**Background**

A consumer brand wants a palm-sized, ready-to-fly toy quadcopter with ducted rotors, made for it under contract. Beginners will fly it indoors, hit walls and furniture, and pick it up again. The handset, charging lead and spare batteries already exist and are sold separately. It will sell as a cheap toy, so cost decides between options that otherwise work.

**Goals**

- Belong to the 65 mm class, by the nominal diagonal between opposite rotor axes.
- Hover for 5 minutes on a full battery, on no more than 6.3 W.
- Lift at least 1.5 times its own weight at full throttle, so that a beginner can stop a descent.
- Obey the handset at 30 m.
- Survive falls from 2 m onto a hard floor, and a blocked rotor at full throttle.
- Keep the blade tips from touching a wall or a hand that meets the craft from the side.
- Let the owner change the battery and the propellers without tools.
- Show at a glance, from across a room, which end is the nose.

**Constraints**

- 200,000 a year.
- No more than 95 x 95 x 40 mm and 25 g, ready to fly.
- Battery: the brand's lithium-polymer pouch cell, 3.7 V, 150 mAh, 20C, nominally 26 x 16 x 7 mm. Cells vary from 25.5 to 26.5 mm in length, reach 16.5 mm in width, and run from 6.5 mm thick to 7.7 mm when swollen. The cell has a short lead with a two-pin BT2.0 plug.
- Radio: the brand's 2.4 GHz handset.
- Indoor use; no protection against water is needed.
- It must pass EN 71-1 and EN 62115 as a toy.

## Design

## What 21 grams asks of four rotors

I design for 21 g. Each rotor then carries 21 / 4 = 5.25 g, or 0.052 N, in hover. The cell holds 3.7 V x 0.15 Ah = 0.56 Wh and may give 20 x 0.15 = 3 A. Every gram and every watt comes out of the five minutes.

Flight loads on the structure are tiny. Falls are not: 2 m gives 0.021 x 9.81 x 2 = 0.41 J at 6.3 m/s. So the frame should bend, and the pieces that get hit should slip or come off rather than break.

## Fitting rotors, cell and board into one palm

The rotor axes stand on a 47 mm square, which gives a 66.5 mm diagonal. Each duct has a 32 mm throat and a 37.2 mm lip.

| Choice | Taken | Alternative | Why it loses |
|---|---|---|---|
| Rotor size | 31 mm propellers, 9.8 mm between neighbouring lips | Lips that touch, 47.5 mm each, filling the 95 mm limit; propellers of about 41 mm | They need less power, but leave 67.2 - 47.5 = 19.7 mm between opposite lips, too little for the board |
| Cell | Beneath the ducts, slid in from the rear | Level with the ducts | The gap between duct walls is 47 - 33.4 = 13.6 mm and the cell is 16 mm wide, so it could not slide in from the rear, and it would take the board's room |
| Board | Turned 45 degrees, corners between the ducts | Square to the craft | Only a 20.7 mm square would pass the lips; turned, a 27.8 mm one does |
| Motors | Brushed, direct drive | Brushless | Three-phase drives need 24 power transistors instead of 4, too dear for a cheap toy |
| Frame | One moulding | Four separate ducts, joined | More moulds, screws and joints to loosen in falls |

The turned board takes the common 25.5 mm hole square. It passes the lips with 0.7 mm to spare on each side.

## Motor against propeller

The motor is a bought 6 x 15 mm coreless type: 45,000 rpm unloaded at 3.7 V, 1.8 ohm. It gives 3.7 V / 4,712 rad/s = 0.79 mN m per ampere. I estimate hover at 21,000 rpm and full throttle at 29,000 rpm.

| | Torque needed | Motor gives | Current |
|---|---|---|---|
| Hover | 0.28 mN m | 0.32 rated | 0.40 A |
| Full throttle | 0.53 mN m | 0.56 peak | 0.72 A |

On these estimates the motor covers both directly, so gears would only add parts and mass; but at 22 g a rear motor needs 0.31 mN m in hover, so the torque has to be measured. Thrust follows speed squared: (29 / 21)² = 1.9 times the weight. Four motors then take 2.9 A of the cell's 3 A.

A blocked motor would draw 3.7 / 1.8 = 2.1 A. The controller reads the total current, holds each motor to 0.75 A, and stops all four when current stays too high for 0.3 s.

Rotors on the same diagonal turn the same way, so speed differences alone give pitch, roll and yaw. The motor's two bronze bushes carry the shaft. There is no brake or encoder; the inertial sensor closes the loop.

## A duct that guards, holds and lands

The duct wall is 0.7 mm thick and runs from 15 to 23 mm above the floor. The blade tips turn at about 20 mm, 0.6 mm from the wall. Three struts carry each motor sleeve. They are 2.5 mm deep, 0.8 mm thick, and lean 20 degrees against the rotor's swirl.

The can is pressed into a 5.9 mm bore whose straight land is 2.8 mm high. Three ribs grip it higher up, and a 0.14 mm bead on each closes over its shoulder. I estimate that they hold 50 N. The sleeve's domed foot is also the landing gear.

The propeller grips the 0.8 mm shaft over only 2.4 mm, so it should pull off at about 20 N and leave the motor in place.

## Changing the battery by hand

The bay is 26.7 mm long, about 17 mm wide and 7.9 mm high, which as drawn takes every cell in the stated range. A moulded leaf stands 6.4 mm above the floor, so when new it presses on a 6.5 mm cell by 0.1 mm; PP creeps, and if the leaf goes slack in use it has to be moulded lower. A tongue with a 1.8 mm barb closes behind the cell; about 2 N on its tab should release it. The bay's side walls end early so that finger and thumb can pinch the cell. The plug is the only switch.

## A canopy that points

A red body with winglets and a raised tail shows the heading. Two lugs snap over pins on the frame and pull four feet 0.15 mm onto the duct lips, so the canopy cannot rock. A key in a slot at the tail guides it on. Back to front, the nose lands on that slot's block and the lugs stay open.

## Materials and processes at 200,000 a year

| Piece | Material | Process | What it asks of the shape |
|---|---|---|---|
| Frame | PP, which bends in a fall and suits the latch | Injection moulding | Opens vertically; drafted walls, sleeve windows formed by shut-offs, one slide for the latch |
| Canopy | ABS, stiff and easy to paint | Injection moulding, spraying | 0.95 mm wall; a small slide for each lug hole |
| Propellers, two of each hand | PA6, which fills thin blades and takes strikes | Injection moulding | 0.6 mm blades, hollow hub |
| Control board | FR4, 0.8 mm | Etched and assembled in panels | Sockets underneath, beside the bay |

Bought: motors, cell, BT2.0 plug and socket, four 1.25 mm two-pin plug and socket pairs, and four 1.4 x 4 screws.

## Leads that never meet a blade

Each motor's two AWG 32 leads leave through the sleeve's inboard window, follow a strut's underside, pass under the duct and plug into the board from below. Plugs spare any soldering in the frame. The AWG 24 power leads are pushed into a clip behind the rear web, so a sideways tug on the plug bends them there rather than at the solder; the clip does not grip them lengthwise, so its 1.25 mm slot has to be narrowed before release, or unplugging can pull on the solder. A quarter wave at 2.4 GHz is about 31 mm, and that length of antenna wire lies under the canopy.

## Assembly and repair

1. Solder the sockets, antenna and power lead to the board; test it.
2. Drop each motor's plug down its sleeve (5.3 mm across corners, in a 5.9 mm bore) and out through the window; press in the motor.
3. Lay the board over two unlike pegs and drive four screws.
4. Plug in the motors; push the power lead into its clip.
5. Snap on the canopy.
6. Press on the propellers with the craft on its feet, so that the force goes straight down to the table.
7. Slide in the cell and plug it in.

The canopy lifts off past the propellers, which opens the way to the board; the motor plugs are reached from below.

## Check against the brief

| Target | Verdict |
|---|---|
| 65 mm class | Met: 66.5 mm diagonal |
| 95 x 95 x 40 mm | Met: 84.2 x 84.2 x 35 mm |
| 25 g | To be tested: 21 g nominal; piece estimates add to about 22 g, to be weighed |
| 6.3 W in hover | To be tested: 4 x 0.4 A x 3.7 V, plus 0.15 W for the electronics, is 6.1 W at 21 g. At 22 g each motor takes 0.28 x 22 / 21 / 0.785 = 0.374 A, plus 0.04 A idling, and 4 x 0.414 A x 3.7 V + 0.15 W = 6.28 W, which leaves nothing for added mass or for the two lights, which the sum leaves out; frame or canopy has to lose mass to make room for them |
| 5 minutes | To be tested: 0.56 Wh / 6.3 W is 5.3 minutes from a cell run flat, so there is little reserve: 5 minutes take 95% of its energy, and if it gives less at 1.6 A the craft must get lighter |
| 1.5 times the weight | Missed on a sagging cell: 1.9 at 3.7 V, but only about 1.5 when the cell sags to 3.2 V, and just under that at 22 g. Before release a 6 x 15 mm motor of the same speed but at most 1.4 ohm has to be found: at 1.5 times 22 g the rear motors, which carry 5% more, then need 2.22 V + 0.63 A x 1.4 ohm = 3.1 V, which leaves 0.1 V for leads, shunt and transistor, and hover needs no more current. It may cost more, and its lift has to be tested |
| 30 m range | To be tested |
| 2 m falls | To be tested |
| Blocked rotor | To be tested: limit and cut-off provided |
| Tips guarded from the side | Met: the duct reaches above and below them; the top stays open |
| Battery without tools | To be tested: the tab and the room to pinch the cell are there, the release force is an estimate |
| Propellers without tools | To be tested: grip may vary from 16 to 40 N, which comes near the 50 N that holds the motor; if a motor follows, the bore's band has to be narrowed |
| Nose seen at a glance | To be tested with players |
| Given cell, plug and handset | Plug met: BT2.0. Cell fits as drawn, at most 26.5 x 16.5 x 7.7 mm in 26.7 x 17 x 7.9 mm, but a bay tolerance within that 0.2 mm has to be set; handset link to be tested |
| EN 71-1, EN 62115 | To be tested; the test house has to say first whether so small a cell may come out without a tool |
| Cheap, at 200,000 a year | Not costed; prices and the number of mould cavities have to be worked out |

The motors have no seals, so hair can wind round a shaft, and under an open top it may be a child's own. The pack and the manual therefore carry a warning to keep hair, faces and fingers away from the rotors. Before release the cut-off has to be tested with a tress of hair and a child's test finger. If it fails, the ducts need a grille on top, which isn't in the model yet.

One more weak spot stays open. The centre of mass lies an estimated 1.2 mm behind the rotors' middle, so the rear motors carry 1.2 / 23.5 = 5% more. The balance has to be measured, and the bay moved forward if it is worse.

The model that follows still has the 1.8 ohm motors.

design.py (build123d, millimetres) builds the pieces and their assembly, and ends with product, the parts list, where each made piece names the folder of its shop programs. Its other words: bodies: what moves as one, the first standing still; joins: how the copies of a body hold; joints: a tree, each at 0 in the pose drawn; followers: pushed along until they touch; cables: drawn only; order: each copy with the way it comes from, and how far; show: about six seconds of the product at work; limbs: a latch, tab or flap that bends as part of its piece; yearly: how many are made in a year; spec: the ratings, loads, sizes and flows of such a product; aside: pushed off its place meanwhile; drives: what moves each axis; balances: it walks, flies, swims or balances; tolerances: datums, sizes and fits that matter, by piece. Part 1 of 2:

FILE: design.py
"""Mini ducted quadcopter: 65 mm class, four brushed coreless motors, one lithium cell. The nose points to -y."""

import functools
import math

from build123d import *


# Rotors, left and right as one faces the nose: place, hand (+1 turns anticlockwise from above) and the angle at which the blades stand
PITCH = 47
ROTORS = {
    "front left": (-PITCH / 2, -PITCH / 2, 1, -7),
    "front right": (PITCH / 2, -PITCH / 2, -1, 27),
    "rear right": (PITCH / 2, PITCH / 2, 1, 18),
    "rear left": (-PITCH / 2, PITCH / 2, -1, -3),
}

# Ducts and struts
WALL, DRAFT, DUCT_DRAFT, WINDOW_DRAFT, POCKET_DRAFT, SHUT_OFF = 0.7, 0.75, 1.2, 3, 3, 4
DUCT_Z, FLARE_Z, RIM_Z = 15, 19.5, 23
THROAT_R, LIP_R, LIP_FLAT = 16, 18.6, 0.5
LIP_EDGE = 0.55  # a little thicker than a knife edge, so that it fills
PAD_ANGLE, PAD_DEPTH, PAD_Z, PAD_R = 11, 0.12, 20, 17.5
HEEL_ANGLE, HEEL_H = 18, 0.2
STRUTS, STRUT_H, STRUT_T, STRUT_LEAN, ROOT_R = 3, 2.5, 0.8, 0.9, 0.3

# Motor sleeves
SEAT_Z, SEAT_D, LEDGE_R, FOOT_FLOOR = 2, 5.9, 2.5, 1.1  # 0.1 tight on the 6 mm motor can
LAND_H, LAND_STEP, RIB_W, RIB_DRAFT = 2.8, 0.06, 1.2, 0.55  # a straight land grips the can's foot, and three ribs its upper part
BEAD = 0.14  # each rib ends in a bead over the can's shoulder; the three hold about 50 N, and strip off the mould's pin
LEG_R, FOOT_H, COLLAR_R, COLLAR_TOP, LEAD_IN = 3.7, 3.1, 4.2, DUCT_Z + STRUT_H, 0.3
WINDOW_W, WINDOW_TOP, WINDOW_TURN, WINDOW_R = 3.8, 10.5, 10, (2, 2.85)
WINDOWS = ((60, WINDOW_TOP), (180, DUCT_Z), (300, WINDOW_TOP))
GUIDE_W, GUIDE_R = 1.6, 4.7

# Webs between the ducts, and the board's posts
HOLE_SQUARE, BOARD_TURN = 25.5, 45  # the 25.5 mm flight-controller pattern
POST_R = HOLE_SQUARE / math.sqrt(2)
POST_D, PILOT_D, POST_BLEND, WEB_Z, WEB_R, WEB_HALF, NOTCH_HALF = 2.8, 1.1, 0.4, 16, 18.15, 9, 4.8
BOARD_Z, SIDE_WEB, SIDE_NOTCH_HALF = 19.4, 1.1, 2.8  # the side webs are thicker, since a push on the canopy bends them
PEGS, PEG_TOP, PEG_PLAY = ((9.3, -7.4, 1.4), (-9.1, -7.4, 1)), 21, 0.2  # x, y and diameter: two unlike pegs, so the board goes on one way only
PIN_D, PIN_Z, PIN_END, PIN_BEVEL, SHOULDER_D, SHOULDER_X = 1.4, 17.3, 20.9, 0.4, 2.2, 20.2  # canopy pins
TAB_Z, CLIP_X, CLIP_Y, CLIP_THROAT = 18.5, 2.55, 20.4, 1  # open clip behind the rear web, the power lead's strain relief
KEY_Y, KEY_L, KEY_T, KEY_Z, KEY_PLAY = 22, 2, 0.9, 20.3, 0.1  # the canopy's tapered key and its slot, at the tail only

# Battery bay, for a 26 x 16 x 7 mm pouch cell; it takes 25.5 to 26.5 long, to 16.5 wide, and 6.5 to 7.7 (swollen) thick
CELL_L, CELL_W, CELL_H, END_PLAY, HEADROOM = 26, 16, 7, 0.7, 0.9
BAY_Z, BAY_HALF, BAY_FRONT, BAY_REAR = 6.4, 9.4, -11.5, 7.2  # the side walls end early, so that finger and thumb pinch the cell's flanks
BROW_Z, BROW, GUIDE_HALF, RISER_END, POCKET_R, POCKET_HALF = 8.2, 0.3, 8.6, 17, 20, 13.75
SILL_Z, GUSSET, GUSSET_END = 17.7, (9, 13.4), 15.6  # the side walls rise to just under the board and sweep back, to meet the ducts broadly
LEDGE_END, LEDGE_X, STRAP = -6.5, 5.2, (0, 6)  # the floor: two ledges in front, and a strap from y to y that the latch grows from
KEEPER, KEEPER_X = (7.5, 10.5), 5.6  # two ledges that keep the cell's rear end down behind the latch
LEAF_W, LEAF_KNEE, LEAF_HUMP, LEAF_END, LEAF_PRESS = 7, -5.6, -3.2, -0.8, 0.6  # a leaf spring that presses the cell onto the floor
LATCH_W, LATCH_T, BARB_H, CREST_L, RAMP_L, THUMB_L = 9, 1.1, 1.8, 0.9, 3.4, 3  # battery latch with its thumb tab
FLOOR_Z, BAY_TOP = DUCT_Z - CELL_H - HEADROOM, DUCT_Z + WALL
BARB_Y = BAY_FRONT + CELL_L + END_PLAY
CELL_REAR = BARB_Y - END_PLAY / 2
LATCH_END = BARB_Y + CREST_L + RAMP_L + THUMB_L

# Propeller: blade rows are radius, leading edge (y, z), trailing edge (y, z)
PROP_D, PROP_Z, BLADES, CAMBER, TIP_CORNER = 31, 18, 4, 0.055, 0.8
BLADE_T = 0.6  # the thinnest wall that fills, and in nylon rather than ABS
HUB_D, HUB_H, DOME_H, HUB_WALL = 7, 7.4, 1.9, 0.8
VENT_D, BOSS_D, HOLLOW_H = 0.5, 2.4, 4.6  # the pinhole
BORE_D, RELIEF_D, BORE_RIBS, GRIP_L = 0.75, 0.86, 3, 2.4  # three short ribs, 0.05 tight on the 0.8 mm motor shaft: it pulls off at about 20 N, and the motor stays
BLADE_ROWS = [
    (1.9, 2.7, 4.7, -1.0, 2.0),
    (5.4, 3.7, 4.6, -1.7, 1.2),
    (8.9, 3.7, 3.9, -1.9, 0.8),
    (12.4, 2.9, 3.0, -2.1, 1.0),
    (15.9, 1.8, 2.5, -2.0, 1.3),
]

# Canopy: hull rows are y, half width, foot z, crown z, fullness
SKIN, SLANT = 0.95, 1.3  # the wall, and how much wider a leaning wall is in plan
HULL_ROWS = [
    (-23.7, 1.9, 19.5, 20.1, 0.9),
    (-23.2, 2.7, 19.5, 21.7, 0.9),
    (-22.3, 3.6, 19.6, 23.3, 0.9),
    (-20.8, 4.6, 19.9, 24.7, 0.9),
    (-18.5, 6.2, 20.6, 26.2, 0.9),
    (-15.5, 7.8, 21.5, 27.7, 0.85),
    (-12.0, 9.4, 22.2, 29.2, 0.85),
    (-8.0, 10.3, 22.6, 30.5, 0.8),
    (-4.0, 10.7, 22.8, 31.3, 0.75),
    (0.0, 10.9, 22.8, 31.7, 0.7),
    (4.0, 10.8, 22.8, 31.5, 0.7),
    (8.0, 10.3, 22.8, 30.9, 0.65),
    (12.0, 9.1, 22.8, 30.0, 0.55),
    (15.5, 7.1, 22.8, 29.1, 0.45),
    (19.0, 5.2, 22.8, 28.2, 0.4),
    (22.5, 3.4, 22.8, 27.3, 0.4),
]
COCKPIT = ((0, -21.5), (2.4, -20.8), (4.6, -18.6), (6.5, -15.0), (7.8, -10.6), (8.4, -5.2), (7.8, 0.2), (5.6, 4.0), (2.8, 5.9), (0, 6.4))
HOOP = ((0, -19), (4.6, -17.6), (7.4, -13.0), (8.8, -7.4), (9.1, -1.6), (8.1, 3.2), (5.7, 7.0), (2.8, 9.4), (0, 10.2))
COCKPIT_RISE, HOOP_RISE = 0.2, 0.45
DECK_Z, SKIRT_Z, NOSE_Z, NOTCH_X, WING_EDGE = 26.5, 23.8, 21, 19.3, 0.4
# Right winglet in plan: root, middle and end of the front edge, tip, then end, middle and root of the rear edge
WING_TOP = [(7.6, -12.5), (15.6, -5.2), (26.2, -4.3), (29.4, 3.2), (26.0, 3.4), (15.5, 6.0), (5.9, 14.0)]
WING_FOOT = [(8.2, -13.3), (17.0, -7.9), (27.1, -5.8), (30.0, 3.6), (26.0, 5.6), (15.9, 7.0), (6.4, 14.6)]
SCOOP, SCOOP_Z, SCOOP_SLOPE = [(13.6, 0.5), (22.7, -0.6), (28.5, 6.0), (28.5, 10), (13.2, 10)], 26.25, 11
WING_DROP = [(27.6, RIM_Z), (30.4, 21.9)]
WING_ROOM = 0.3  # a relief under the winglets keeps them off the lips, so that the lugs can be pressed past their pins
# Tail: root rows are y, half width at the skirt, half width at the top, top z
ROOT_ROWS = [(20.6, 5.0, 2.4, 28.2), (24.0, 4.1, 2.2, 28.2)]
TAIL_HALF, SPINE_HALF, SPINE_RISE, RAIL_EDGE = 2.4, 1.8, 0.35, 0.25  # the spine narrows toward the tip, between two rounded rails
STEP_ARCH, STEP_R = 0.3, 6  # the steps' risers are hollow in plan
TAIL_STEPS = [(23.4, 28.6), (25.3, 28.6), (25.9, 29.7), (27.0, 29.7)]
TAIL_BACK = [(30.2, 31.4), (33.3, 34.1), (36.4, 35.0)]
FOOT_Y, FOOT_L, FOOT_PRESS = 14, 2, 0.15  # the skirt comes down in four feet that press on the duct lips, so the canopy cannot rock
FEET = [[(y + way * (FOOT_L / 2 + out), z) for way, out, z in ((-1, 0.5, SKIRT_Z), (-1, 0, RIM_Z - FOOT_PRESS), (1, 0, RIM_Z - FOOT_PRESS), (1, 0.5, SKIRT_Z))] for y in (-FOOT_Y, FOOT_Y)]
SKIRT_LINE = [(-20.6, NOSE_Z), (-20.4, 23.2), *FEET[0][1:], *FEET[1], (24.5, SKIRT_Z)]
TAIL_BELLY = [(29, 25.7), (33, 29.6), (37.5, 32.6)]
LUG_X, LUG_T, LUG_W, LUG_Z, LUG_HOLE = 20.3, 1, 4, 15.1, 1.8
LUG_HOLE_Z = PIN_Z + (LUG_HOLE - PIN_D) / 2  # the hole's lower edge bears on the pin

# Control board
BOARD_SIDE, BOARD_T, EAR_R, BOARD_HOLE = 27.8, 0.8, 2, 1.7
HEADER_OUT, HEADER_ALONG = 11.6, 6.6  # the middle of each motor's socket under the board: toward its rotor, and along that edge toward the side corner
POWER_PADS, ANTENNA_PAD, ANTENNA_HOLE, POWER_HOLE = ((9.3, 7.5), (7.5, 9.3)), (-9.9, -9.9), 0.6, 1

# Bought: 6 x 15 mm coreless motor
MOTOR_D, MOTOR_L, SHAFT_D, SHAFT_OUT, CAN_WALL, CAP_H, KEY_W = 6, 15, 0.8, 5, 0.25, 0.5, 0.6
TUBE_D, TUBE_Z, BUSH_D, BUSH_L, MAGNET_D, CUP_D, CUP_Z, COMMUTATOR_D = 1.9, 4.2, 1.5, 1.2, 4.3, 5.2, 3, 1.3
BORE_H = SEAT_Z + MOTOR_L + SHAFT_OUT - PROP_Z  # the shaft's tip bottoms in the hub, which keeps the hub off the collar
VOLTS, IDLE_RPM, IDLE_AMPS, MOTOR_OHMS = 3.7, 45000, 0.04, 1.8
RATED_AMPS, LIMIT_AMPS = 0.45, 0.75  # what a motor bears for a whole flight, and what the controller allows it
TORQUE_PER_AMP = VOLTS / (IDLE_RPM * math.pi / 30)

# Bought: PicoBlade 1.25 mm two-pin socket and plug for each motor
HEADER, HEADER_WALL, HEADER_PITCH, PIN_ROW, TAIL_D, TAIL_L, TAIL_HOLE = (4.25, 3.2, 4.2), 0.45, 1.25, 0.45, 0.35, 1.8, 0.5
MOTOR_PLUG_IN, MATED_H = 2.45, 5.7

# Bought: BT2.0 two-pin plug and socket with 1 mm pins, and 1.4 x 4 screws
PLUG, SOCKET, PLUG_PITCH, PLUG_PIN, PLUG_Y, PLUG_IN = (5.0, 6.8, 3.2), (6.2, 8, 4.6), 2, 1, 23, 5
SCREW_D, SCREW_L, HEAD_D, HEAD_H = 1.4, 4, 2.7, 1.15
PLUG_Z = FLOOR_Z + CELL_H / 2

ON_FLOOR = (Align.CENTER, Align.CENTER, Align.MIN)
BETWEEN_STRUTS = Plane.XZ.rotated((0, 0, 180 / STRUTS))


def lean(height, angle=DRAFT):
    """How far a drafted face moves over a height."""
    return height * math.tan(math.radians(angle))


def wedge(x, y, z, angle_x, angle_y):
    """A block over the spans x and y that widens from the first z to the second by two draft angles."""
    with BuildPart() as block:
        for level in z:
            with BuildSketch(Plane.XY.offset(level)), Locations((sum(x) / 2, sum(y) / 2)):
                rise = abs(level - z[0])
                Rectangle(x[1] - x[0] + 2 * lean(rise, angle_x), y[1] - y[0] + 2 * lean(rise, angle_y))
        loft(ruled=True)
    return block.part


def rotor_places(hand=None):
    """Each duct's place, with its +x pointing outward."""
    return [Pos(x, y) * Rot(0, 0, 0 if x > 0 else 180) for x, y, h, _ in ROTORS.values() if hand in (None, h)]


# Frame


def duct_room(depth):
    """The air in a duct, reaching by depth into its wall."""
    throat, flare = THROAT_R + depth, THROAT_R + depth + lean(FLARE_Z - DUCT_Z, DUCT_DRAFT)
    with BuildPart() as room:
        with BuildSketch(BETWEEN_STRUTS):
            with BuildLine():
                side = Line((throat, DUCT_Z), (flare, FLARE_Z))
                bell = TangentArc(side @ 1, (LIP_R - LIP_FLAT + depth / 2, RIM_Z - depth), tangent=side % 1)
                Polyline(bell @ 1, ((bell @ 1).X, RIM_Z + 1), (0, RIM_Z + 1), (0, DUCT_Z), side @ 0)
            make_face()
        revolve()
    return room.part


def sleeve_windows(hand):
    """The three openings between a sleeve's legs, which narrow inward so that the legs run into the foot. The inboard one reaches the collar and takes the motor's leads."""
    half = WINDOW_W / 2 + lean(SEAT_Z + 1, WINDOW_DRAFT)
    side = [(0.8, 0.9), (2.05, half), (6, half)]
    with BuildPart() as windows:
        for angle, top in WINDOWS:
            with BuildSketch(Plane.XY.offset(-1).rotated((0, 0, angle + hand * WINDOW_TURN))):
                Polygon(*[(x, -y) for x, y in side], *side[::-1], align=None)
            extrude(amount=top + 1, taper=WINDOW_DRAFT)
        with Locations((0, 0, -1)):
            Cone(*WINDOW_R, DUCT_Z + 1, align=ON_FLOOR, mode=Mode.SUBTRACT)
    return windows.part


def sleeve(hand):
    """A motor's sleeve: collar, three legs and the domed foot that the craft stands on."""
    land, relief = SEAT_Z + LAND_H, SEAT_D / 2 + LAND_STEP
    mouth = relief + lean(COLLAR_TOP - LEAD_IN - land, DUCT_DRAFT)
    with BuildPart() as part:
        with BuildSketch(BETWEEN_STRUTS):
            with BuildLine():
                CenterArc((0, FOOT_H), LEG_R, 0, -math.degrees(math.asin(FOOT_H / LEG_R)))
                Polyline((LEG_R, FOOT_H), (LEG_R + lean(DUCT_Z - FOOT_H, DUCT_DRAFT), DUCT_Z), (COLLAR_R, DUCT_Z),
                         (COLLAR_R - lean(COLLAR_TOP - DUCT_Z, DUCT_DRAFT), COLLAR_TOP), (mouth + LEAD_IN, COLLAR_TOP), (mouth, COLLAR_TOP - LEAD_IN),
                         (relief, land + LEAD_IN), (SEAT_D / 2, land), (SEAT_D / 2, SEAT_Z), (LEDGE_R, SEAT_Z), (LEDGE_R - 0.05, FOOT_FLOOR), (0, FOOT_FLOOR), (0, 0), (math.sqrt(LEG_R**2 - FOOT_H**2), 0))
            make_face()
        revolve()
        shoulder, span = SEAT_Z + MOTOR_L - CAN_WALL, math.degrees(2 * RIB_W / SEAT_D)
        for angle, top in WINDOWS:
            rib = SEAT_D / 2 + lean(shoulder - top, RIB_DRAFT)
            with BuildSketch(Plane.XZ.rotated((0, 0, angle + hand * WINDOW_TURN - span / 2))):
                Polygon((SEAT_D / 2, top), (mouth + 0.1, top), (mouth + LEAD_IN + 0.1, DUCT_Z + 1), (mouth + LEAD_IN + 0.1, COLLAR_TOP), (rib + BEAD, COLLAR_TOP),
                        (rib - BEAD, shoulder + BEAD + 0.25), (rib - BEAD, shoulder + BEAD), (rib, shoulder), align=None)
            revolve(revolution_arc=span)
        add(sleeve_windows(hand), mode=Mode.SUBTRACT)
        # lug on the collar, above the turn of the motor's leads
        with BuildSketch(Plane.XY.offset(DUCT_Z)), Locations((0.6 - GUIDE_R, 0)):
            RectangleRounded(1.2, GUIDE_W, 0.4)
        extrude(amount=STRUT_H, taper=DUCT_DRAFT)
    return part.part


def duct(hand):
    """A duct with its sleeve and three struts, which lean against the rotor's swirl."""
    outer = THROAT_R + WALL
    with BuildPart() as ring:
        with BuildSketch(BETWEEN_STRUTS):
            with BuildLine():
                side = Line((outer, DUCT_Z), (outer + lean(FLARE_Z - DUCT_Z, DUCT_DRAFT), FLARE_Z))
                bell = TangentArc(side @ 1, (LIP_R, RIM_Z - LIP_EDGE), tangent=side % 1)
                Polyline(bell @ 1, (LIP_R, RIM_Z), (0, RIM_Z), (0, DUCT_Z), side @ 0)
            make_face()
        revolve()
        add(duct_room(0), mode=Mode.SUBTRACT)
    # square pad sunk into the lip above each strut, and the heel below it
    with BuildPart() as pad:
        with BuildSketch(Plane.XZ.rotated((0, 0, -PAD_ANGLE / 2))):
            Polygon((THROAT_R - 1, PAD_Z), (PAD_R, PAD_Z), (PAD_R, RIM_Z), (THROAT_R - 1, RIM_Z), align=None)
        revolve(revolution_arc=PAD_ANGLE)
        add(duct_room(PAD_DEPTH), mode=Mode.INTERSECT)
    with BuildPart() as heel:
        with BuildSketch(Plane.XZ.rotated((0, 0, -HEEL_ANGLE / 2))):
            Polygon((THROAT_R + 0.1, DUCT_Z), (THROAT_R + 0.15, DUCT_Z - HEEL_H), (outer - 0.05, DUCT_Z - HEEL_H), (outer, DUCT_Z), align=None)
        revolve(revolution_arc=HEEL_ANGLE)
    with BuildPart() as strut:
        foot, top = hand * STRUT_LEAN / 2, -hand * STRUT_LEAN / 2
        with BuildSketch(Plane.YZ.offset(LEG_R - 0.1)):
            Polygon((foot - STRUT_T / 2, DUCT_Z), (foot + STRUT_T / 2, DUCT_Z), (top + STRUT_T / 2, DUCT_Z + STRUT_H), (top - STRUT_T / 2, DUCT_Z + STRUT_H), align=None)
        extrude(amount=THROAT_R + WALL / 2 - LEG_R)
    with BuildPart() as part:
        add(ring.part)
        with PolarLocations(0, STRUTS):
            add(pad.part, mode=Mode.SUBTRACT)
            add(heel.part)
            add(strut.part)
        add(sleeve(hand))
        roots = part.edges().filter_by(lambda e: abs(e.center().Z - DUCT_Z - STRUT_H / 2) < 0.1 and 0.1 < e.length - STRUT_H < 0.3)
        fillet(roots, ROOT_R)
    return part.part


@functools.cache
def web_notches():
    """The gaps in the four webs that the board's corners lie in. The lights shine out through those in front and behind."""
    with BuildPart() as notches:
        for angle, half in ((0, SIDE_NOTCH_HALF), (90, NOTCH_HALF)):
            with PolarLocations(0, 2, start_angle=angle):
                add(wedge((POST_R - 1.8, POST_R + 1.8), (-half, half), (BOARD_Z, RIM_Z + 1), SHUT_OFF, SHUT_OFF))
    return notches.part


@functools.cache
def bay_wells():
    """The open room above the bay, and the wells down to its floor."""
    with BuildPart() as wells:
        with BuildSketch(Plane.XY.offset(BAY_TOP)):
            RegularPolygon(POCKET_R, 4)
            Rectangle(2 * BAY_HALF + 3, 2 * POCKET_HALF, mode=Mode.INTERSECT)
        extrude(amount=RIM_Z + 1 - BAY_TOP, taper=-POCKET_DRAFT)
        with PolarLocations(0, 2):
            add(wedge((GUIDE_HALF + 0.1, BAY_HALF + 2), (-20, 20), (SILL_Z, BAY_TOP - 0.1), POCKET_DRAFT, 0), mode=Mode.SUBTRACT)
        inside, up = BAY_HALF - WALL, (FLOOR_Z, RIM_Z + 1)
        for (near, far), angle in (((LEDGE_X - 0.1, LEDGE_X + 1), WINDOW_DRAFT), ((LEDGE_X + 0.5, inside), DRAFT)):
            for across in ((near, far), (-far, -near)):
                add(wedge(across, (BAY_FRONT, BAY_FRONT + 2), up, angle, DRAFT))
                add(wedge(across, (BAY_FRONT + 1.5, LEDGE_END + 0.2), up, angle, SHUT_OFF))
        add(wedge((-inside, inside), (STRAP[0] - 0.1, STRAP[1] + 0.4), up, DRAFT, WINDOW_DRAFT))
    return wells.part


def leaf_line(lift=0):
    """The underside of the leaf spring as moulded, in y and z, from its root to the tip that leads the cell in."""
    hump = FLOOR_Z + CELL_H - LEAF_PRESS
    return [(y, z + lift) for y, z in ((BAY_FRONT - WALL / 2, DUCT_Z), (LEAF_KNEE, DUCT_Z), (LEAF_HUMP - 0.3, hump), (LEAF_HUMP + 0.3, hump), (LEAF_END, DUCT_Z))]


@functools.cache
def latch():
    """A tongue with a square barb behind the cell. The cell rides in over the ramp; a press on the tab behind that, about 2 N, lets it out."""
    under, crest, foot = FLOOR_Z - LATCH_T, FLOOR_Z + BARB_H, BARB_Y + CREST_L + RAMP_L
    with BuildPart() as part:
        with BuildSketch(Plane.YZ) as side:
            Polygon((STRAP[1], under), (BARB_Y + LATCH_T, under), (BARB_Y + LATCH_T + 0.1, crest - 1.3), (foot - 0.3, under), (LATCH_END, under), (LATCH_END, FLOOR_Z - 0.2),
                    (foot, FLOOR_Z - 0.2), (BARB_Y + CREST_L, crest), (BARB_Y, crest), (BARB_Y, FLOOR_Z), (STRAP[1], FLOOR_Z), align=None)
            fillet(side.vertices().group_by(Axis.Y)[-1], 0.2)
        extrude(amount=LATCH_W / 2, both=True)
        fillet(part.edges().filter_by(Axis.Z).group_by(Axis.Y)[-1], 1.5)
    return part.part


@functools.cache
def battery_bay():
    """Side walls that hang from the ducts, a front wall, floor ledges and strap, two keepers, a leaf spring, the latch and the board's pegs."""
    rise = RIM_Z - BAY_Z
    front, span = BAY_FRONT - WALL - lean(DUCT_Z - BAY_Z), GUIDE_HALF + WALL / 2
    with BuildPart() as bay:
        with BuildSketch(Plane.YZ):
            Polygon((front, BAY_Z + LEAD_IN), (front + LEAD_IN, BAY_Z), (BAY_REAR, BAY_Z), GUSSET, (GUSSET_END, DUCT_Z), (RISER_END, DUCT_Z), (RISER_END, RIM_Z), (-RISER_END, RIM_Z),
                    (-RISER_END, DUCT_Z), (front - BROW - lean(DUCT_Z - BROW_Z), DUCT_Z), (front - BROW, BROW_Z), (front, BROW_Z), align=None)
        extrude(amount=BAY_HALF + 1, both=True)
        add(wedge((-BAY_HALF, BAY_HALF), (-20, 20), (BAY_Z, RIM_Z), DRAFT, 0), mode=Mode.INTERSECT)
        # the cell's way in, with a lead-in on each side wall, and the gaps between the risers
        guide = GUIDE_HALF - lean(rise)
        add(wedge((-guide, guide), (BAY_FRONT, 20), (RIM_Z, BAY_Z), DRAFT, 0), mode=Mode.SUBTRACT)
        add(wedge((-LEDGE_X, LEDGE_X), (BAY_FRONT, 0), (DUCT_Z, BAY_Z), 0, DRAFT), mode=Mode.SUBTRACT)
        chamfer(bay.edges().filter_by(lambda e: BAY_REAR < e.center().Y < GUSSET[0] and abs(e.center().X) < GUIDE_HALF), LEAD_IN)
        slim = BAY_HALF - WALL + 0.1
        for ends in ((-20, front - BROW - lean(RIM_Z - BROW_Z)), (GUSSET_END + lean(rise), 20)):
            add(wedge((-slim, slim), ends, (RIM_Z, DUCT_Z), DRAFT, DRAFT), mode=Mode.SUBTRACT)
        with BuildSketch(Plane.XY.offset(BAY_Z)):
            Polygon((LEDGE_X, front + WALL / 2), (span, front + WALL / 2), (span, LEDGE_END), (LEDGE_X, LEDGE_END), align=None)
            mirror(about=Plane.YZ)
        extrude(amount=FLOOR_Z - BAY_Z)
        with Locations((0, sum(STRAP) / 2, FLOOR_Z - LATCH_T)):
            Box(2 * span, STRAP[1] - STRAP[0], LATCH_T, align=ON_FLOOR)
        chamfer(bay.edges().filter_by(Axis.X).filter_by(lambda e: (e.center() - Vector(e.center().X, LEDGE_END, FLOOR_Z)).length < 0.01), LEAD_IN)
        with BuildSketch(Plane.YZ.offset(KEEPER_X)):
            Polygon((KEEPER[0], BAY_TOP), (KEEPER[0], DUCT_Z), (KEEPER[1] - 2 * LEAD_IN, DUCT_Z), (KEEPER[1], DUCT_Z + LEAD_IN), (KEEPER[1], BAY_TOP), align=None)
        keeper = extrude(amount=span - KEEPER_X, dir=(1, 0, 0))
        mirror(keeper, Plane.YZ)
        add(bay_wells(), mode=Mode.SUBTRACT)
        # the leaf is drawn as moulded, in the cell: it presses a 7 mm cell with about 0.7 N
        with BuildSketch(Plane.YZ):
            Polygon(*leaf_line(), *leaf_line(WALL)[::-1], align=None)
        extrude(amount=LEAF_W / 2, both=True)
        add(latch())
        for x, y, diameter in PEGS:
            root = diameter / 2 + lean(BOARD_Z - SILL_Z)
            with Locations((x, y, SILL_Z)):
                add(turned((0, 0), (root, 0), (root - lean(PEG_TOP - LEAD_IN - SILL_Z), PEG_TOP - LEAD_IN - SILL_Z), (diameter / 2 - LEAD_IN, PEG_TOP - SILL_Z), (0, PEG_TOP - SILL_Z)))
    return bay.part


def canopy_pin():
    """The right one of the two pins that the canopy snaps over: a shoulder centres the lug, a bevel leads it on, and the chamfer draws it down."""
    with BuildPart() as pin:
        for diameter, end in ((SHOULDER_D, SHOULDER_X), (PIN_D, PIN_END)):
            with BuildSketch(Plane.YZ.offset(POST_R)), Locations((0, PIN_Z)):
                Circle(diameter / 2)
            extrude(amount=end - POST_R)
        chamfer(pin.edges().sort_by(Axis.X)[-1], 0.15)
        split(bisect_by=Plane((PIN_END - PIN_BEVEL, 0, PIN_Z + PIN_D / 2), z_dir=(-1, 0, -1)).offset(0.01))
    return pin.part


@functools.cache
def rear_tab():
    """A tab behind the rear web. It carries the slot for the canopy's key, and a clip that the two power leads are pushed into from behind."""
    slot_x, slot_y = KEY_T / 2 + KEY_PLAY, KEY_L / 2 + KEY_PLAY
    room = POWER_D + 0.05
    side, rear = CLIP_X + room + WALL, CLIP_Y + room / 2 + 1
    with BuildPart() as tab:
        with BuildSketch(Plane.XY.offset(TAB_Z)):
            Polygon((-slot_x - WALL, WEB_R), (side, WEB_R), (side, rear), (-slot_x - WALL, rear), align=None)
            with Locations((CLIP_X, CLIP_Y)):
                SlotOverall(2 * room, room, mode=Mode.SUBTRACT)
                throat = [(CLIP_THROAT / 2, 0), (CLIP_THROAT / 2, rear - CLIP_Y - LEAD_IN), (CLIP_THROAT / 2 + LEAD_IN, rear - CLIP_Y)]
                Polygon(*throat, *[(-x, y) for x, y in throat[::-1]], align=None, mode=Mode.SUBTRACT)
        extrude(amount=BOARD_Z - TAB_Z)
        add(wedge((-slot_x - WALL + 0.1, slot_x + WALL - 0.1), (KEY_Y - slot_y - WALL + 0.1, KEY_Y + slot_y + WALL - 0.1), (RIM_Z, TAB_Z), DRAFT, DRAFT))
        add(wedge((-slot_x, slot_x), (KEY_Y - slot_y, KEY_Y + slot_y), (TAB_Z, RIM_Z), 0.5, 0.5), mode=Mode.SUBTRACT)
        chamfer(tab.faces().sort_by(Axis.Z)[-1].inner_wires()[0].edges(), 0.2)
    return tab.part


@functools.cache
def make_frame():
    """Four ducts, tied by four webs with a screw post each and by the battery bay."""
    with BuildPart() as middle:
        for angle, thick in ((0, SIDE_WEB), (90, WALL)):
            with PolarLocations(0, 2, start_angle=angle):
                add(wedge((WEB_R - thick / 2, WEB_R + thick / 2), (-WEB_HALF, WEB_HALF), (WEB_Z, RIM_Z), DRAFT, 0))
        add(web_notches(), mode=Mode.SUBTRACT)
        with Locations((0, 0, WEB_Z)), PolarLocations(POST_R, 4):
            Cone(POST_D / 2 - lean(BOARD_Z - WEB_Z), POST_D / 2, BOARD_Z - WEB_Z, align=ON_FLOOR)
        seams = middle.edges().filter_by_position(Axis.Z, WEB_Z + 1, BOARD_Z - 1).filter_by_position(Axis.X, -POST_D / 2, POST_D / 2).filter_by(lambda e: abs(e.center().X) > 1)
        fillet(seams.group_by(Axis.Y)[0], POST_BLEND)
        with PolarLocations(0, 2):
            add(canopy_pin())
        add(rear_tab())
        pilot, deep = PILOT_D / 2, BOARD_Z - WEB_Z
        with Locations((0, 0, WEB_Z)), PolarLocations(POST_R, 4):
            add(turned((0, 0), (pilot - lean(deep), 0), (pilot, deep - LEAD_IN), (pilot + LEAD_IN, deep), (0, deep)), mode=Mode.SUBTRACT)
        add(battery_bay())
        with Locations(*rotor_places()):
            add(duct_room(WALL / 2).moved(Pos(0, 0, -0.05)), mode=Mode.SUBTRACT)
    with BuildPart() as frame:
        add(middle.part)
        for hand in (1, -1):
            for place in rotor_places(hand):
                add(place * duct(hand))
    return frame.part


# Propellers


def camber_line(row, lift, past=0.1):
    """Three control points of a blade's arched section, run past both edges by that share of its chord. lift is 1 on its back, -1 on its face, 0 between."""
    x, lead_y, lead_z, trail_y, trail_z = row
    lead, trail = Vector(x, lead_y, lead_z), Vector(x, trail_y, trail_z)
    chord = lead - trail
    half = lift * BLADE_T / 2 * chord.length / chord.Y
    arch = CAMBER * chord.length
    end = Vector(0, 0, 0.6 * half - 4 * arch * past * (1 + past))
    return [trail - chord * past + end, (lead + trail) / 2 + Vector(0, 0, 2 * (arch + half)) - end, lead + chord * past + end]


@functools.cache
def blade():
    """One twisted blade of the anticlockwise propeller, along +x."""
    sections = []
    for row in BLADE_ROWS:
        back, face = camber_line(row, 1), camber_line(row, -1)
        with BuildLine() as outline:
            Bezier(*back)
            Line(back[2], face[2])
            Bezier(*face[::-1])
            Line(face[0], back[0])
        sections.append(Face(outline.wire()))
    with BuildSketch() as plan:
        with BuildLine():
            lead = Spline([(row[0], row[1]) for row in BLADE_ROWS])
            trail = Spline([(row[0], row[3]) for row in BLADE_ROWS])
            Line(lead @ 0, trail @ 0)
            Line(lead @ 1, trail @ 1)
        make_face()
        Circle(PROP_D / 2, mode=Mode.INTERSECT)
        fillet(plan.vertices().sort_by(Axis.X)[-3:].filter_by(lambda v: abs(v.Y) > 1), TIP_CORNER)
    with BuildPart() as part:
        loft(sections)
        extrude(plan.sketch, amount=HUB_H, dir=(0, 0, 1), mode=Mode.INTERSECT)
    return part.part


@functools.cache
def propeller(hand):
    """A domed hub with four blades; the clockwise hand is the mirror image."""
    shoulder, wall_r = HUB_H - DOME_H, HUB_D / 2 - lean(HUB_H - DOME_H)
    inside = HUB_D / 2 - HUB_WALL
    with BuildPart() as part:
        with BuildSketch(Plane.XZ):
            with BuildLine():
                Polyline((VENT_D, HUB_H), (0, HUB_H), (0, 0), (HUB_D / 2, 0), (wall_r, shoulder))
                TangentArc((VENT_D, HUB_H), (wall_r, shoulder), tangent=(1, -0.1))
            make_face()
        revolve()
        with PolarLocations(0, BLADES):
            add(blade() if hand > 0 else blade().mirror(Plane.XZ))
        # hollow under the dome, round the boss that grips the shaft
        with BuildSketch(Plane.XZ):
            with BuildLine():
                Polyline((BOSS_D / 2 + lean(HOLLOW_H), HOLLOW_H + 1.3), (BOSS_D / 2, 0), (inside, 0), (inside - lean(HOLLOW_H), HOLLOW_H))
                TangentArc((inside - lean(HOLLOW_H), HOLLOW_H), (BOSS_D / 2 + lean(HOLLOW_H), HOLLOW_H + 1.3), tangent=(-0.15, 1))
            make_face()
            mouth, ribs = RELIEF_D / 2 + 0.02, BORE_H - GRIP_L
            Polygon((0, 0), (mouth + LEAD_IN, 0), (mouth + 0.02, LEAD_IN), (mouth, ribs - 0.2), (VENT_D / 2, ribs + LEAD_IN), (VENT_D / 2, HUB_H), (0, HUB_H), align=None)
        revolve(mode=Mode.SUBTRACT)
        with BuildSketch():
            Circle(RELIEF_D / 2)
            RegularPolygon(BORE_D / 2, BORE_RIBS, major_radius=False, mode=Mode.INTERSECT)
        extrude(amount=BORE_H, mode=Mode.SUBTRACT)
    return part.part


def make_propeller_ccw():
    return propeller(1)


def make_propeller_cw():
    return propeller(-1)


# Canopy


@functools.cache
def hull(inset):
    """The egg-shaped fuselage, its skin moved inward by inset. It runs on below the skirt."""
    sections = []
    for k, (y, half, foot, crown, full) in enumerate(HULL_ROWS):
        before, after = HULL_ROWS[max(k - 1, 0)], HULL_ROWS[min(k + 1, len(HULL_ROWS) - 1)]
        spread, climb = ((after[i] - before[i]) / (after[0] - before[0]) for i in (1, 3))
        shift = inset * climb / math.hypot(1, climb)
        half += spread * shift - inset * math.hypot(1, spread)
        high = crown - inset / math.hypot(1, climb) - foot
        waist = 0.3 + full / 2
        side = [(half, foot), (0.98 * half, foot + waist * high), (full * half, foot + (1.6 - waist / 2) * high)]
        poles = [(x, y + shift, z) for x, z in side] + [(-x, y + shift, z) for x, z in side[::-1]]
        with BuildLine() as outline:
            Bezier(*poles)
            Line(poles[-1], poles[0])
        sections.append(Face(outline.wire()))
    with BuildPart() as part:
        loft(sections)
    return part.part


@functools.cache
def upright(half_outline):
    """A column through the fuselage, on a smooth outline in plan of which the right half is given."""
    with BuildPart() as column:
        with BuildSketch(Plane.XY.offset(RIM_Z)):
            with BuildLine():
                Spline(*half_outline, *[(-x, y) for x, y in half_outline[-2:0:-1]], periodic=True)
            make_face()
        extrude(amount=12, dir=(0, 0, 1))
    return column.part


def scoop(inset):
    """The sloping recess along the right winglet's rear edge."""
    with BuildPart() as part:
        with BuildSketch(Plane.XY.offset(RIM_Z)):
            Polygon(*SCOOP, align=None)
            if inset:
                offset(amount=inset, kind=Kind.INTERSECTION)
        extrude(amount=5)
        split(bisect_by=Plane.XY.rotated((-SCOOP_SLOPE, 0, 0)).moved(Pos(0, 0, SCOOP_Z - inset)))
    return part.part


@functools.cache
def wings(inset):
    """Both winglets as one deck, its skin moved inward by inset."""
    with BuildPart() as deck:
        for z in (NOSE_Z, DECK_Z - inset):
            t = (z - RIM_Z) / (DECK_Z - RIM_Z)
            p = [Vector(a) + (Vector(b) - Vector(a)) * t for a, b in zip(WING_FOOT, WING_TOP)]
            with BuildSketch(Plane.XY.offset(z)):
                with BuildLine() as outline:
                    ThreePointArc(*p[:3])
                    Polyline(*p[2:5])
                    ThreePointArc(*p[4:])
                    mirror(outline.line, Plane.YZ)
                    for root in (p[0], p[-1]):
                        Line(root, (-root.X, root.Y))
                make_face()
                if inset:
                    offset(amount=-SLANT * inset, kind=Kind.INTERSECTION)
        loft(ruled=True)
        if not inset:
            fillet(deck.edges().filter_by(lambda e: e.center().Z > NOSE_Z + 1 and abs(e.center().X) > (27 if e.center().Y > 0 and e.center().Z < DECK_Z - 1 else 12)), WING_EDGE)
        add(scoop(inset), mode=Mode.SUBTRACT)
        add(scoop(inset).mirror(Plane.YZ), mode=Mode.SUBTRACT)
    return deck.part


def tail_blade(half, sunk, short, ahead=0):
    """The stepped, swept blade of the tail, 2 x half wide: its back lies sunk below the spine, it ends short of the tip and reaches ahead into the root."""
    low, (end_y, end_z) = RIM_Z - 1, TAIL_BACK[-1]
    steps = [(y + sunk - (0 if k else ahead), z - sunk) for k, (y, z) in enumerate(TAIL_STEPS)]
    back = [(y + 0.65 * sunk, z - 0.75 * sunk) for y, z in TAIL_BACK[:-1]] + [(end_y - short, end_z - sunk)]
    with BuildPart() as part:
        with BuildSketch(Plane.YZ):
            with BuildLine():
                Polyline(back[-1], (back[-1][0] + lean(end_z - low, 5), low), (steps[0][0] - lean(steps[0][1] - low, 25), low), *steps)
                Spline(steps[-1], *back, tangents=((1, 0), (1, 0)))
            make_face()
        extrude(amount=TAIL_HALF + 1, both=True)
        add(wedge((-half, half), (0, 2 * end_y), (low, end_z + 1), -DRAFT, 0), mode=Mode.INTERSECT)
    return part.part


def back_edges(blade):
    """The two long edges of a tail blade's swept back."""
    return blade.edges().filter_by(lambda e: e.geom_type != GeomType.LINE and e.length > 5)


def step_arch(y, z, angle):
    """What hollows the riser whose foot is at y and z, leaning back by an angle."""
    return Pos(0, y + STEP_ARCH - STEP_R, z) * Cone(STEP_R, STEP_R + lean(8, angle), 8, align=ON_FLOOR)


@functools.cache
def tail(inset):
    """The tail's flared root and its blade with the raised spine, the skin moved inward by inset."""
    with BuildPart() as rails:
        add(tail_blade(TAIL_HALF - inset, SPINE_RISE + inset, 0.1 + inset, 2 * inset))
        if not inset:
            fillet(back_edges(rails), RAIL_EDGE)
    with BuildPart() as part:
        for (y, skirt, half, top), inward in zip(ROOT_ROWS, (1, -1)):
            flare = (skirt - half) / (top - SKIRT_Z)
            side = [(skirt + flare * (SKIRT_Z - RIM_Z) - SLANT * inset, RIM_Z), (half + (flare - SLANT) * inset, top - inset)]
            with BuildSketch(Plane.XZ.offset(-y - inward * inset)):
                Polygon(*side, *[(-x, z) for x, z in side[::-1]], align=None)
        loft(ruled=True)
        add(rails.part)
        if not inset:
            with BuildPart(mode=Mode.PRIVATE) as spine:
                with BuildSketch(Plane.XY.offset(SKIRT_Z)):
                    side = [(TAIL_HALF - 0.1, TAIL_STEPS[0][0] - 1), (SPINE_HALF, TAIL_BACK[-1][0] + 1)]
                    Polygon(*side, *[(-x, y) for x, y in side[::-1]], align=None)
                extrude(amount=TAIL_BACK[-1][1] + 1 - SKIRT_Z, dir=(0, 0, 1), taper=DRAFT)
                add(tail_blade(TAIL_HALF, 0, 0), mode=Mode.INTERSECT)
                fillet(back_edges(spine), RAIL_EDGE)
            add(spine.part)
            root_y, _, _, root_top = ROOT_ROWS[0]
            for y, z, angle in ((root_y, RIM_Z, DRAFT), (TAIL_STEPS[0][0] - lean(TAIL_STEPS[0][1] - root_top, 25), root_top, 25), (*TAIL_STEPS[1], 10)):
                add(step_arch(y, z, angle), mode=Mode.SUBTRACT)
    return part.part


@functools.cache
def under_skirt():
    """All that lies below the canopy's lower edge."""
    with BuildPart() as part:
        with BuildSketch(Plane.YZ):
            with BuildLine():
                Polyline((60, TAIL_BELLY[-1][1]), (60, 0), (-60, 0), (-60, NOSE_Z), *SKIRT_LINE)
                belly = Spline(SKIRT_LINE[-1], *TAIL_BELLY)
                Line(belly @ 1, (60, TAIL_BELLY[-1][1]))
            make_face()
        extrude(amount=60, both=True)
        # the winglets' outer ends come down to the height of the duct lips, and are relieved where they cross them; the relief runs out toward the front edge
        with BuildPart(mode=Mode.PRIVATE) as drop:
            with BuildSketch(Plane.XZ):
                Polygon((NOTCH_X - 0.6, SKIRT_Z + 1), (NOTCH_X, RIM_Z), *WING_DROP, (60, WING_DROP[-1][1]), (60, SKIRT_Z + 1), align=None)
            extrude(amount=11, both=True)
            add(wedge((-61, 61), (-10, 10), (NOSE_Z, SKIRT_Z + 1), 0, 10), mode=Mode.INTERSECT)
            with BuildPart(mode=Mode.SUBTRACT):
                add(wedge((0, WING_DROP[0][0] - WING_ROOM), (-11, 11), (RIM_Z + WING_ROOM, RIM_Z), 45, 0))
                with Locations((PITCH / 2, -PITCH / 2, RIM_Z)):
                    Cone(THROAT_R + WALL, LIP_R - LIP_FLAT, WING_ROOM, align=ON_FLOOR, mode=Mode.SUBTRACT)
            mirror(about=Plane.YZ)
        add(drop.part, mode=Mode.SUBTRACT)
    return part.part


@functools.cache
def canopy_outside():
    """Fuselage, cockpit bubble, the hoop behind it, winglets and tail as one solid."""
    with BuildPart() as whole:
        add(hull(0))
        add(upright(COCKPIT) & hull(-COCKPIT_RISE))
        add((upright(HOOP) - upright(COCKPIT)) & hull(-HOOP_RISE))
        add(wings(0))
        add(tail(0))
    return whole.part


@functools.cache
def canopy_room():
    """The hollow under the canopy"""
    with BuildPart() as part:
        add(hull(SKIN))
        add(wings(SKIN))
        add(tail(SKIN))
    return part.part


@functools.cache
def canopy_lugs():
    """Two springy lugs with a lead-in, whose holes snap over the frame's pins."""
    top = DECK_Z - SKIN / 2 - 0.4
    with BuildPart() as lugs:
        add(wedge((LUG_X, LUG_X + LUG_T), (-LUG_W / 2, LUG_W / 2), (LUG_Z, top), 0.5, 2))
        chamfer(lugs.edges().group_by(Axis.Z)[0].sort_by(Axis.X)[0], 0.55)
        with BuildSketch(Plane.YZ), Locations((0, LUG_HOLE_Z)):
            Circle(LUG_HOLE / 2)
        extrude(amount=LUG_X + 2, mode=Mode.SUBTRACT)
        mirror(about=Plane.YZ)
    return lugs.part


@functools.cache
def canopy_key():
    """A tapered key under the tail's root. It guides the lugs onto their pins; back to front, the nose lands on its slot and the lugs stay open."""
    top, waist = ROOT_ROWS[0][3] - SKIN / 2, RIM_Z - 1.2
    side = [(KEY_L / 2 - 0.7, KEY_Z), (KEY_L / 2, waist), (KEY_L / 2 + lean(top - waist, 0.5), top)]
    with BuildPart() as key:
        with BuildSketch(Plane.YZ), Locations((KEY_Y, 0)):
            Polygon(*side, *[(-y, z) for y, z in side[::-1]], align=None)
        extrude(amount=KEY_T, both=True)
        add(wedge((-KEY_T / 2, KEY_T / 2), (0, 2 * KEY_Y), (KEY_Z, top), 0.5, 0), mode=Mode.INTERSECT)
    return key.part


@functools.cache
def make_canopy():
    with BuildPart() as canopy:
        add(canopy_outside())
        add(under_skirt(), mode=Mode.SUBTRACT)
        add(canopy_room(), mode=Mode.SUBTRACT)
        add(canopy_lugs())
        add(canopy_key())
    return canopy.part


# Control board


def edge_angle(rotor):
    """The way from the board's middle to the edge that faces a rotor, in the board's coordinates."""
    x, y, _, _ = ROTORS[rotor]
    return round(math.degrees(math.atan2(y, x))) - BOARD_TURN


def header_pins(rotor):
    """Plus and minus pin of a motor's socket, in the board's coordinates."""
    hand = ROTORS[rotor][2]
    return [tuple(Vector(HEADER_OUT - hand * PIN_ROW, -hand * (HEADER_ALONG + way * HEADER_PITCH / 2)).rotate(Axis.Z, edge_angle(rotor)))[:2] for way in (1, -1)]


def peg_holes():
    """Place and diameter of the holes for the frame's pegs, in the board's coordinates."""
    return [(tuple(Vector(x, y).rotate(Axis.Z, -BOARD_TURN))[:2], diameter + PEG_PLAY) for x, y, diameter in PEGS]


def make_control_board():
    with BuildPart() as board:
        with BuildSketch() as outline:
            Rectangle(BOARD_SIDE, BOARD_SIDE)
            with GridLocations(HOLE_SQUARE, HOLE_SQUARE, 2, 2):
                Circle(EAR_R)
            fillet(outline.vertices().filter_by(lambda v: min(abs(v.X), abs(v.Y)) < HOLE_SQUARE / 2 - 1), 1)
            with GridLocations(HOLE_SQUARE, HOLE_SQUARE, 2, 2):
                Circle(BOARD_HOLE / 2, mode=Mode.SUBTRACT)
            for at, diameter in (*peg_holes(), (ANTENNA_PAD, ANTENNA_HOLE), *[(at, POWER_HOLE) for at in POWER_PADS], *[(at, TAIL_HOLE) for rotor in ROTORS for at in header_pins(rotor)]):
                with Locations(at):
                    Circle(diameter / 2, mode=Mode.SUBTRACT)
        extrude(amount=BOARD_T)
    return board.part


# Bought parts


def turned(*outline):
    """A solid of revolution from an outline of (radius, z)."""
    with BuildPart() as part:
        with BuildSketch(Plane.XZ):
            Polygon(*outline, align=None)
        revolve()
    return part.part


def make_motor_can():
    """Drawn steel can with the tube that carries magnet and bushes, and a notch for the end cap's key."""
    r, top = MOTOR_D / 2, MOTOR_L - CAN_WALL
    with BuildPart() as can:
        add(turned((r, CAP_H), (r, top), (r - CAN_WALL, MOTOR_L), (BUSH_D / 2, MOTOR_L), (BUSH_D / 2, TUBE_Z), (TUBE_D / 2, TUBE_Z), (TUBE_D / 2, top - 0.1),
                   (r - CAN_WALL, top - 0.1), (r - CAN_WALL, CAP_H)))
        with Locations((0, -r, CAP_H)):
            Box(KEY_W, 1, KEY_W, align=ON_FLOOR, mode=Mode.SUBTRACT)
    return can.part


def make_motor_magnet():
    with BuildPart() as magnet, Locations((0, 0, TUBE_Z + 0.2)):
        Cylinder(MAGNET_D / 2, MOTOR_L - TUBE_Z - 1, align=ON_FLOOR)
        Cylinder(TUBE_D / 2, MOTOR_L, align=ON_FLOOR, mode=Mode.SUBTRACT)
    return magnet.part


def make_motor_bush():
    with BuildPart() as bush:
        Cylinder(BUSH_D / 2, BUSH_L, align=ON_FLOOR)
        Cylinder(SHAFT_D / 2 + 0.015, BUSH_L, align=ON_FLOOR, mode=Mode.SUBTRACT)
    return bush.part


def make_motor_cap(hand):
    """End cap with its key, and the two brushes that trail on the commutator."""
    r, spigot = MOTOR_D / 2 - 0.04, MOTOR_D / 2 - CAN_WALL
    with BuildPart() as cap:
        add(turned((0, 0), (r, 0), (r, CAP_H), (spigot, CAP_H), (spigot, CUP_Z - 0.4), (spigot - 0.5, CUP_Z - 0.4), (spigot - 0.5, CAP_H + 0.1), (0, CAP_H + 0.1)))
        with Locations((0, 0.3 - r, CAP_H)):
            Box(KEY_W, 0.5, KEY_W, align=ON_FLOOR)
        with PolarLocations(COMMUTATOR_D / 2 + 0.06, 2), Locations((0, hand * 0.9, CUP_Z / 2)):
            Box(0.1, 2.8, 0.6, align=ON_FLOOR)
    return cap.part


def make_motor_shaft():
    r, tip = SHAFT_D / 2, MOTOR_L + SHAFT_OUT
    return turned((0, CAP_H + 0.12), (r, CAP_H + 0.3), (r, tip - 0.1), (r - 0.1, tip), (0, tip))


def make_motor_winding():
    """Self-supporting copper cup on its disc, with the commutator below and a thrust collar above."""
    r, inner, bore, top = CUP_D / 2, MAGNET_D / 2 + 0.12, SHAFT_D / 2, MOTOR_L - 1.2
    return turned((bore, 1.1), (COMMUTATOR_D / 2, 1.1), (COMMUTATOR_D / 2, CUP_Z), (r, CUP_Z), (r, top), (inner, top), (inner, CUP_Z + 0.6),
                  (BUSH_D / 2 - 0.05, CUP_Z + 0.6), (BUSH_D / 2 - 0.05, TUBE_Z - 0.05), (bore, TUBE_Z - 0.05))


def make_screw():
    r = SCREW_D / 2
    with BuildPart() as screw:
        add(turned((0, -SCREW_L), (0.15, -SCREW_L), (r, 0.8 * SCREW_D - SCREW_L), (r, 0), (HEAD_D / 2, 0), (HEAD_D / 2, 0.6 * HEAD_H), (0.35 * HEAD_D, HEAD_H), (0, HEAD_H)))
        with Locations((0, 0, HEAD_H)), PolarLocations(0, 2, angular_range=180):
            Box(SCREW_D, 0.3, HEAD_H, mode=Mode.SUBTRACT)
    return screw.part


def make_battery():
    with BuildPart() as cell:
        Box(CELL_W, CELL_L, CELL_H, align=ON_FLOOR)
        fillet(cell.edges().filter_by(Axis.Y), 1.2)
    return cell.part


def plug_body(play):
    """The plug's outline with its polarising rib, along +y."""
    wide, long, high = PLUG
    with BuildPart() as body:
        with BuildSketch(Plane.XZ):
            Rectangle(wide + 2 * play, high + 2 * play)
            with Locations((0, high / 2)):
                Rectangle(1 + 2 * play, 0.7 + 2 * play)
        extrude(amount=-long)
    return body.part


def make_battery_plug():
    with BuildPart() as plug:
        add(plug_body(0))
        with BuildSketch(Plane.XZ):
            Rectangle(PLUG[0] + 0.8, PLUG[2] + 1)
        extrude(amount=-1)
        with BuildSketch(Plane.XZ.offset(-PLUG[1])), GridLocations(PLUG_PITCH, 0, 2, 1):
            Circle(PLUG_PIN / 2)
        extrude(amount=PLUG_IN - 1, mode=Mode.SUBTRACT)
    return plug.part


def make_power_socket():
    wide, long, high = SOCKET
    with BuildPart() as socket:
        Box(wide, long, high, align=(Align.CENTER, Align.MIN, Align.CENTER))
        add(plug_body(0.02).moved(Pos(0, PLUG_IN - PLUG[1])), mode=Mode.SUBTRACT)
        with BuildSketch(Plane.XZ.offset(-PLUG_IN)), GridLocations(PLUG_PITCH, 0, 2, 1):
            Circle(PLUG_PIN / 2)
        extrude(amount=PLUG_IN - 1.5)
    return socket.part

def motor_plug_nose(play):
    """The part of a motor's plug that enters its socket, with the polarising rib."""
    wide, thick, high = HEADER
    with BuildPart() as nose:
        with BuildSketch(Plane.XY.offset(high - MOTOR_PLUG_IN)):
            Rectangle(wide - 2 * HEADER_WALL + 2 * play, thick - 2 * HEADER_WALL + 2 * play)
            with Locations((0, thick / 4)):
                Rectangle(1 + 2 * play, thick / 2)
        extrude(amount=MOTOR_PLUG_IN)
    return nose.part


def make_motor_socket():
    """It stands on z = 0, with its two pins running on through the board."""
    with BuildPart() as socket:
        Box(*HEADER, align=ON_FLOOR)
        add(motor_plug_nose(0.02), mode=Mode.SUBTRACT)
        with Locations((0, -PIN_ROW, -TAIL_L)), GridLocations(HEADER_PITCH, 0, 2, 1):
            Cylinder(TAIL_D / 2, TAIL_L + HEADER[2] - 0.5, align=ON_FLOOR)
    return socket.part


def make_motor_plug():
    """Drawn where it sits in its socket."""
    wide, thick, high = HEADER
    with BuildPart() as plug:
        add(motor_plug_nose(0))
        with Locations((0, 0, high)):
            Box(wide, thick, MATED_H - high, align=ON_FLOOR)
        with Locations((0, -PIN_ROW, 0)), GridLocations(HEADER_PITCH, 0, 2, 1):
            Cylinder(TAIL_D / 2, high, align=ON_FLOOR, mode=Mode.SUBTRACT)
    return plug.part


# Wiring

SOCKET_Y = PLUG_Y + PLUG[1] - PLUG_IN
LEAD_D, POWER_D, LEAD_Z = 0.5, 1.2, DUCT_Z - 0.5  # AWG 32 and AWG 24
LEAD_COLOURS = {1: ("white", "black"), -1: ("red", "blue")}


def cable(d, colour, stations):
    return {"d": d, "finish": f"{colour} plastic", "through": [["frame", [round(v, 2) for v in at], [round(v, 3) for v in way]] for at, way in stations]}


def on_board(pad):
    """Where a pad of the board lies in plan."""
    at = Vector(pad).rotate(Axis.Z, BOARD_TURN)
    return at.X, at.Y


def motor_lead(rotor, k):
    """From the end cap up the inboard window, under the inboard strut and the duct, and through a slack loop into its plug from below."""
    x, y, hand, _ = ROTORS[rotor]
    side, beside, (ux, uy) = 0.3 + 0.55 * k, (0.6 - 0.55 * k if y < 0 else -0.1 - 0.55 * (1 - k)), (-0.5, -math.sqrt(3) / 2)
    on_strut = lambda r: (r * ux - beside * uy, r * uy + beside * ux, LEAD_Z)
    bend, out, loop = 3 * LEAD_D, LEG_R - 0.2, 3.4 * LEAD_D
    pin_x, pin_y = (abs(v) - PITCH / 2 for v in on_board(header_pins(rotor)[k]))
    plug_z = BOARD_Z - MATED_H
    stations = [
        ((-1.0, -side, SEAT_Z), (-0.55, 0, -0.83)), ((bend - out, -side, SEAT_Z - 0.6), (-1, 0, 0)), ((-out, -side, SEAT_Z - 0.6 + bend), (0, 0, 1)),
        ((-out, -side, WINDOW_TOP - 1), (0, 0, 1)), ((side - 4.7, -2, LEAD_Z - 0.4 - side), (0, -0.8, 0.6)),
        (on_strut(8), (ux, uy, 0)), (on_strut(THROAT_R - 0.5), (ux, uy, 0)),
        ((pin_x - loop * ux, pin_y - loop * uy, plug_z - loop), (ux, uy, 0)), ((pin_x, pin_y, plug_z), (0, 0, 1)),
    ]
    sx, sy = math.copysign(1, x), math.copysign(1, y)
    return cable(LEAD_D, LEAD_COLOURS[hand][k], [((x + sx * a, y + sy * b, z), (sx * u, sy * v, w)) for (a, b, z), (u, v, w) in stations])


def power_leads(k):
    """One pole: from the cell to its plug, and from the socket up through the clip and over into the board."""
    x, back, colour, (pad_x, pad_y) = (0.5 - k) * PLUG_PITCH, SOCKET_Y + SOCKET[1], ("red", "black")[k], on_board(POWER_PADS[k])
    clip, bend, top = CLIP_X + (0.5 - k) * POWER_D, 3.2 * POWER_D, BOARD_Z + BOARD_T
    over = Vector(pad_x - clip, pad_y - CLIP_Y)
    return [
        cable(POWER_D, colour, [((2 * x, CELL_REAR, PLUG_Z), (0, 1, 0)), ((x, PLUG_Y, PLUG_Z), (0, 1, 0))]),
        cable(POWER_D, colour, [((x, back, PLUG_Z), (0, 1, 0)), ((x, back + bend, PLUG_Z + bend), (0, 0, 1)), ((x, back, PLUG_Z + 2 * bend), (0, -1, 0)),
                                ((clip, CLIP_Y + bend, TAB_Z - bend), (0, -1, 0)), ((clip, CLIP_Y, TAB_Z), (0, 0, 1)), ((clip, CLIP_Y, top), (0, 0, 1)),
                                (((clip + pad_x) / 2, (CLIP_Y + pad_y) / 2, top + over.length / 2), over.normalized()), ((pad_x, pad_y, top), (0, 0, -1))]),
    ]


def antenna():
    """A quarter wave of wire that lies back under the cockpit."""
    x, y = on_board(ANTENNA_PAD)
    return cable(LEAD_D, "grey", [((x, y, BOARD_Z + BOARD_T), (0, 0, 1)), ((x, y + 5.5, DECK_Z - 0.5), (0, 1, 0)), ((x, y + 27, DECK_Z - 0.5), (0, 1, 0))])


def motor_places(hand, z=0):
    """The seats of one hand's motors, each with its key toward an outer window."""
    return [Pos(x, y, SEAT_Z + z) * Rot(0, 0, math.copysign(1, x) * (15 if y < 0 else 165)) for x, y, h, _ in ROTORS.values() if h == hand]


def header_places():
    """The motors' sockets, which hang under the board on each side of the bay."""
    return [Pos(0, 0, BOARD_Z) * Rot(0, 0, BOARD_TURN + edge_angle(rotor)) * Pos(HEADER_OUT, -hand * HEADER_ALONG) * Rot(0, 0, 90 * hand) * Rot(180, 0, 0) for rotor, (_, _, hand, _) in ROTORS.items()]


def propeller_places(hand):
    return [Pos(x, y, PROP_Z) * Rot(0, 0, angle) for x, y, h, angle in ROTORS.values() if h == hand]


if __name__ == "__main__":
    can, magnet, bush, shaft, winding, screw = make_motor_can(), make_motor_magnet(), make_motor_bush(), make_motor_shaft(), make_motor_winding(), make_screw()
    cap_ccw, cap_cw, bush_levels = make_motor_cap(1), make_motor_cap(-1), (TUBE_Z, MOTOR_L - BUSH_L + 0.3)
    assembly = Compound(children=[
        Location() * make_frame(),  # Frame-1
        Location() * make_canopy(),  # Canopy-1
        *[place * make_propeller_ccw() for place in propeller_places(1)],  # Propeller CCW
        *[place * make_propeller_cw() for place in propeller_places(-1)],  # Propeller CW
        *[place * can for place in motor_places(1)],  # Motor can CCW
        *[place * magnet for place in motor_places(1)],  # Motor magnet CCW
        *[place * bush for z in bush_levels for place in motor_places(1, z)],  # Motor bush CCW
        *[place * cap_ccw for place in motor_places(1)],  # Motor end cap CCW
        *[place * shaft for place in motor_places(1)],  # Motor shaft CCW
        *[place * winding for place in motor_places(1)],  # Motor winding CCW
        *[place * can for place in motor_places(-1)],  # Motor can CW
        *[place * magnet for place in motor_places(-1)],  # Motor magnet CW
        *[place * bush for z in bush_levels for place in motor_places(-1, z)],  # Motor bush CW
        *[place * cap_cw for place in motor_places(-1)],  # Motor end cap CW
        *[place * shaft for place in motor_places(-1)],  # Motor shaft CW
        *[place * winding for place in motor_places(-1)],  # Motor winding CW
        Pos(0, 0, BOARD_Z) * Rot(0, 0, BOARD_TURN) * make_control_board(),  # Control board-1
        *[place * make_motor_socket() for place in header_places()],  # Motor socket
        *[place * make_motor_plug() for place in header_places()],  # Motor plug
        *[Pos(0, 0, BOARD_Z + BOARD_T) * place * screw for place in PolarLocations(POST_R, 4).locations],  # Board screw
        Pos(0, CELL_REAR - CELL_L / 2, FLOOR_Z) * make_battery(),  # Battery-1
        Pos(0, PLUG_Y, PLUG_Z) * make_battery_plug(),  # Battery plug-1
        Pos(0, SOCKET_Y, PLUG_Z) * make_power_socket(),  # Power socket-1
    ])

# Each rotor's hand and number, as in its copies' names
COPY = {name: ("CCW" if hand > 0 else "CW", 1 if y < 0 else 2) for name, (x, y, hand, _) in ROTORS.items()}
MOTOR = f"coreless brushed DC motor 0615 {{}}, 6 x 15 mm, {VOLTS} V {LIMIT_AMPS} A, {MOTOR_OHMS} ohm, {IDLE_RPM} rpm unloaded"
HEADERS = [(f"Motor socket-{n}", f"Motor plug-{n}") for n, _ in enumerate(ROTORS, 1)]
MOTOR_PARTS = {  # material, finish, grams
    "can": ("steel DC01", "nickel", 0.63),
    "magnet": ("NdFeB", "nickel", 0.82),
    "bush": ("sintered bronze", "bronze", 0.01),
    "end cap": ("PA6", None, 0.06),
    "shaft": ("stainless steel 420", "stainless steel", 0.08),
    "winding": ("copper", "copper", 0.29),
}


def copy_of(piece, rotor, later=0):
    hand, number = COPY[rotor]
    return f"{piece} {hand}-{number + later}"
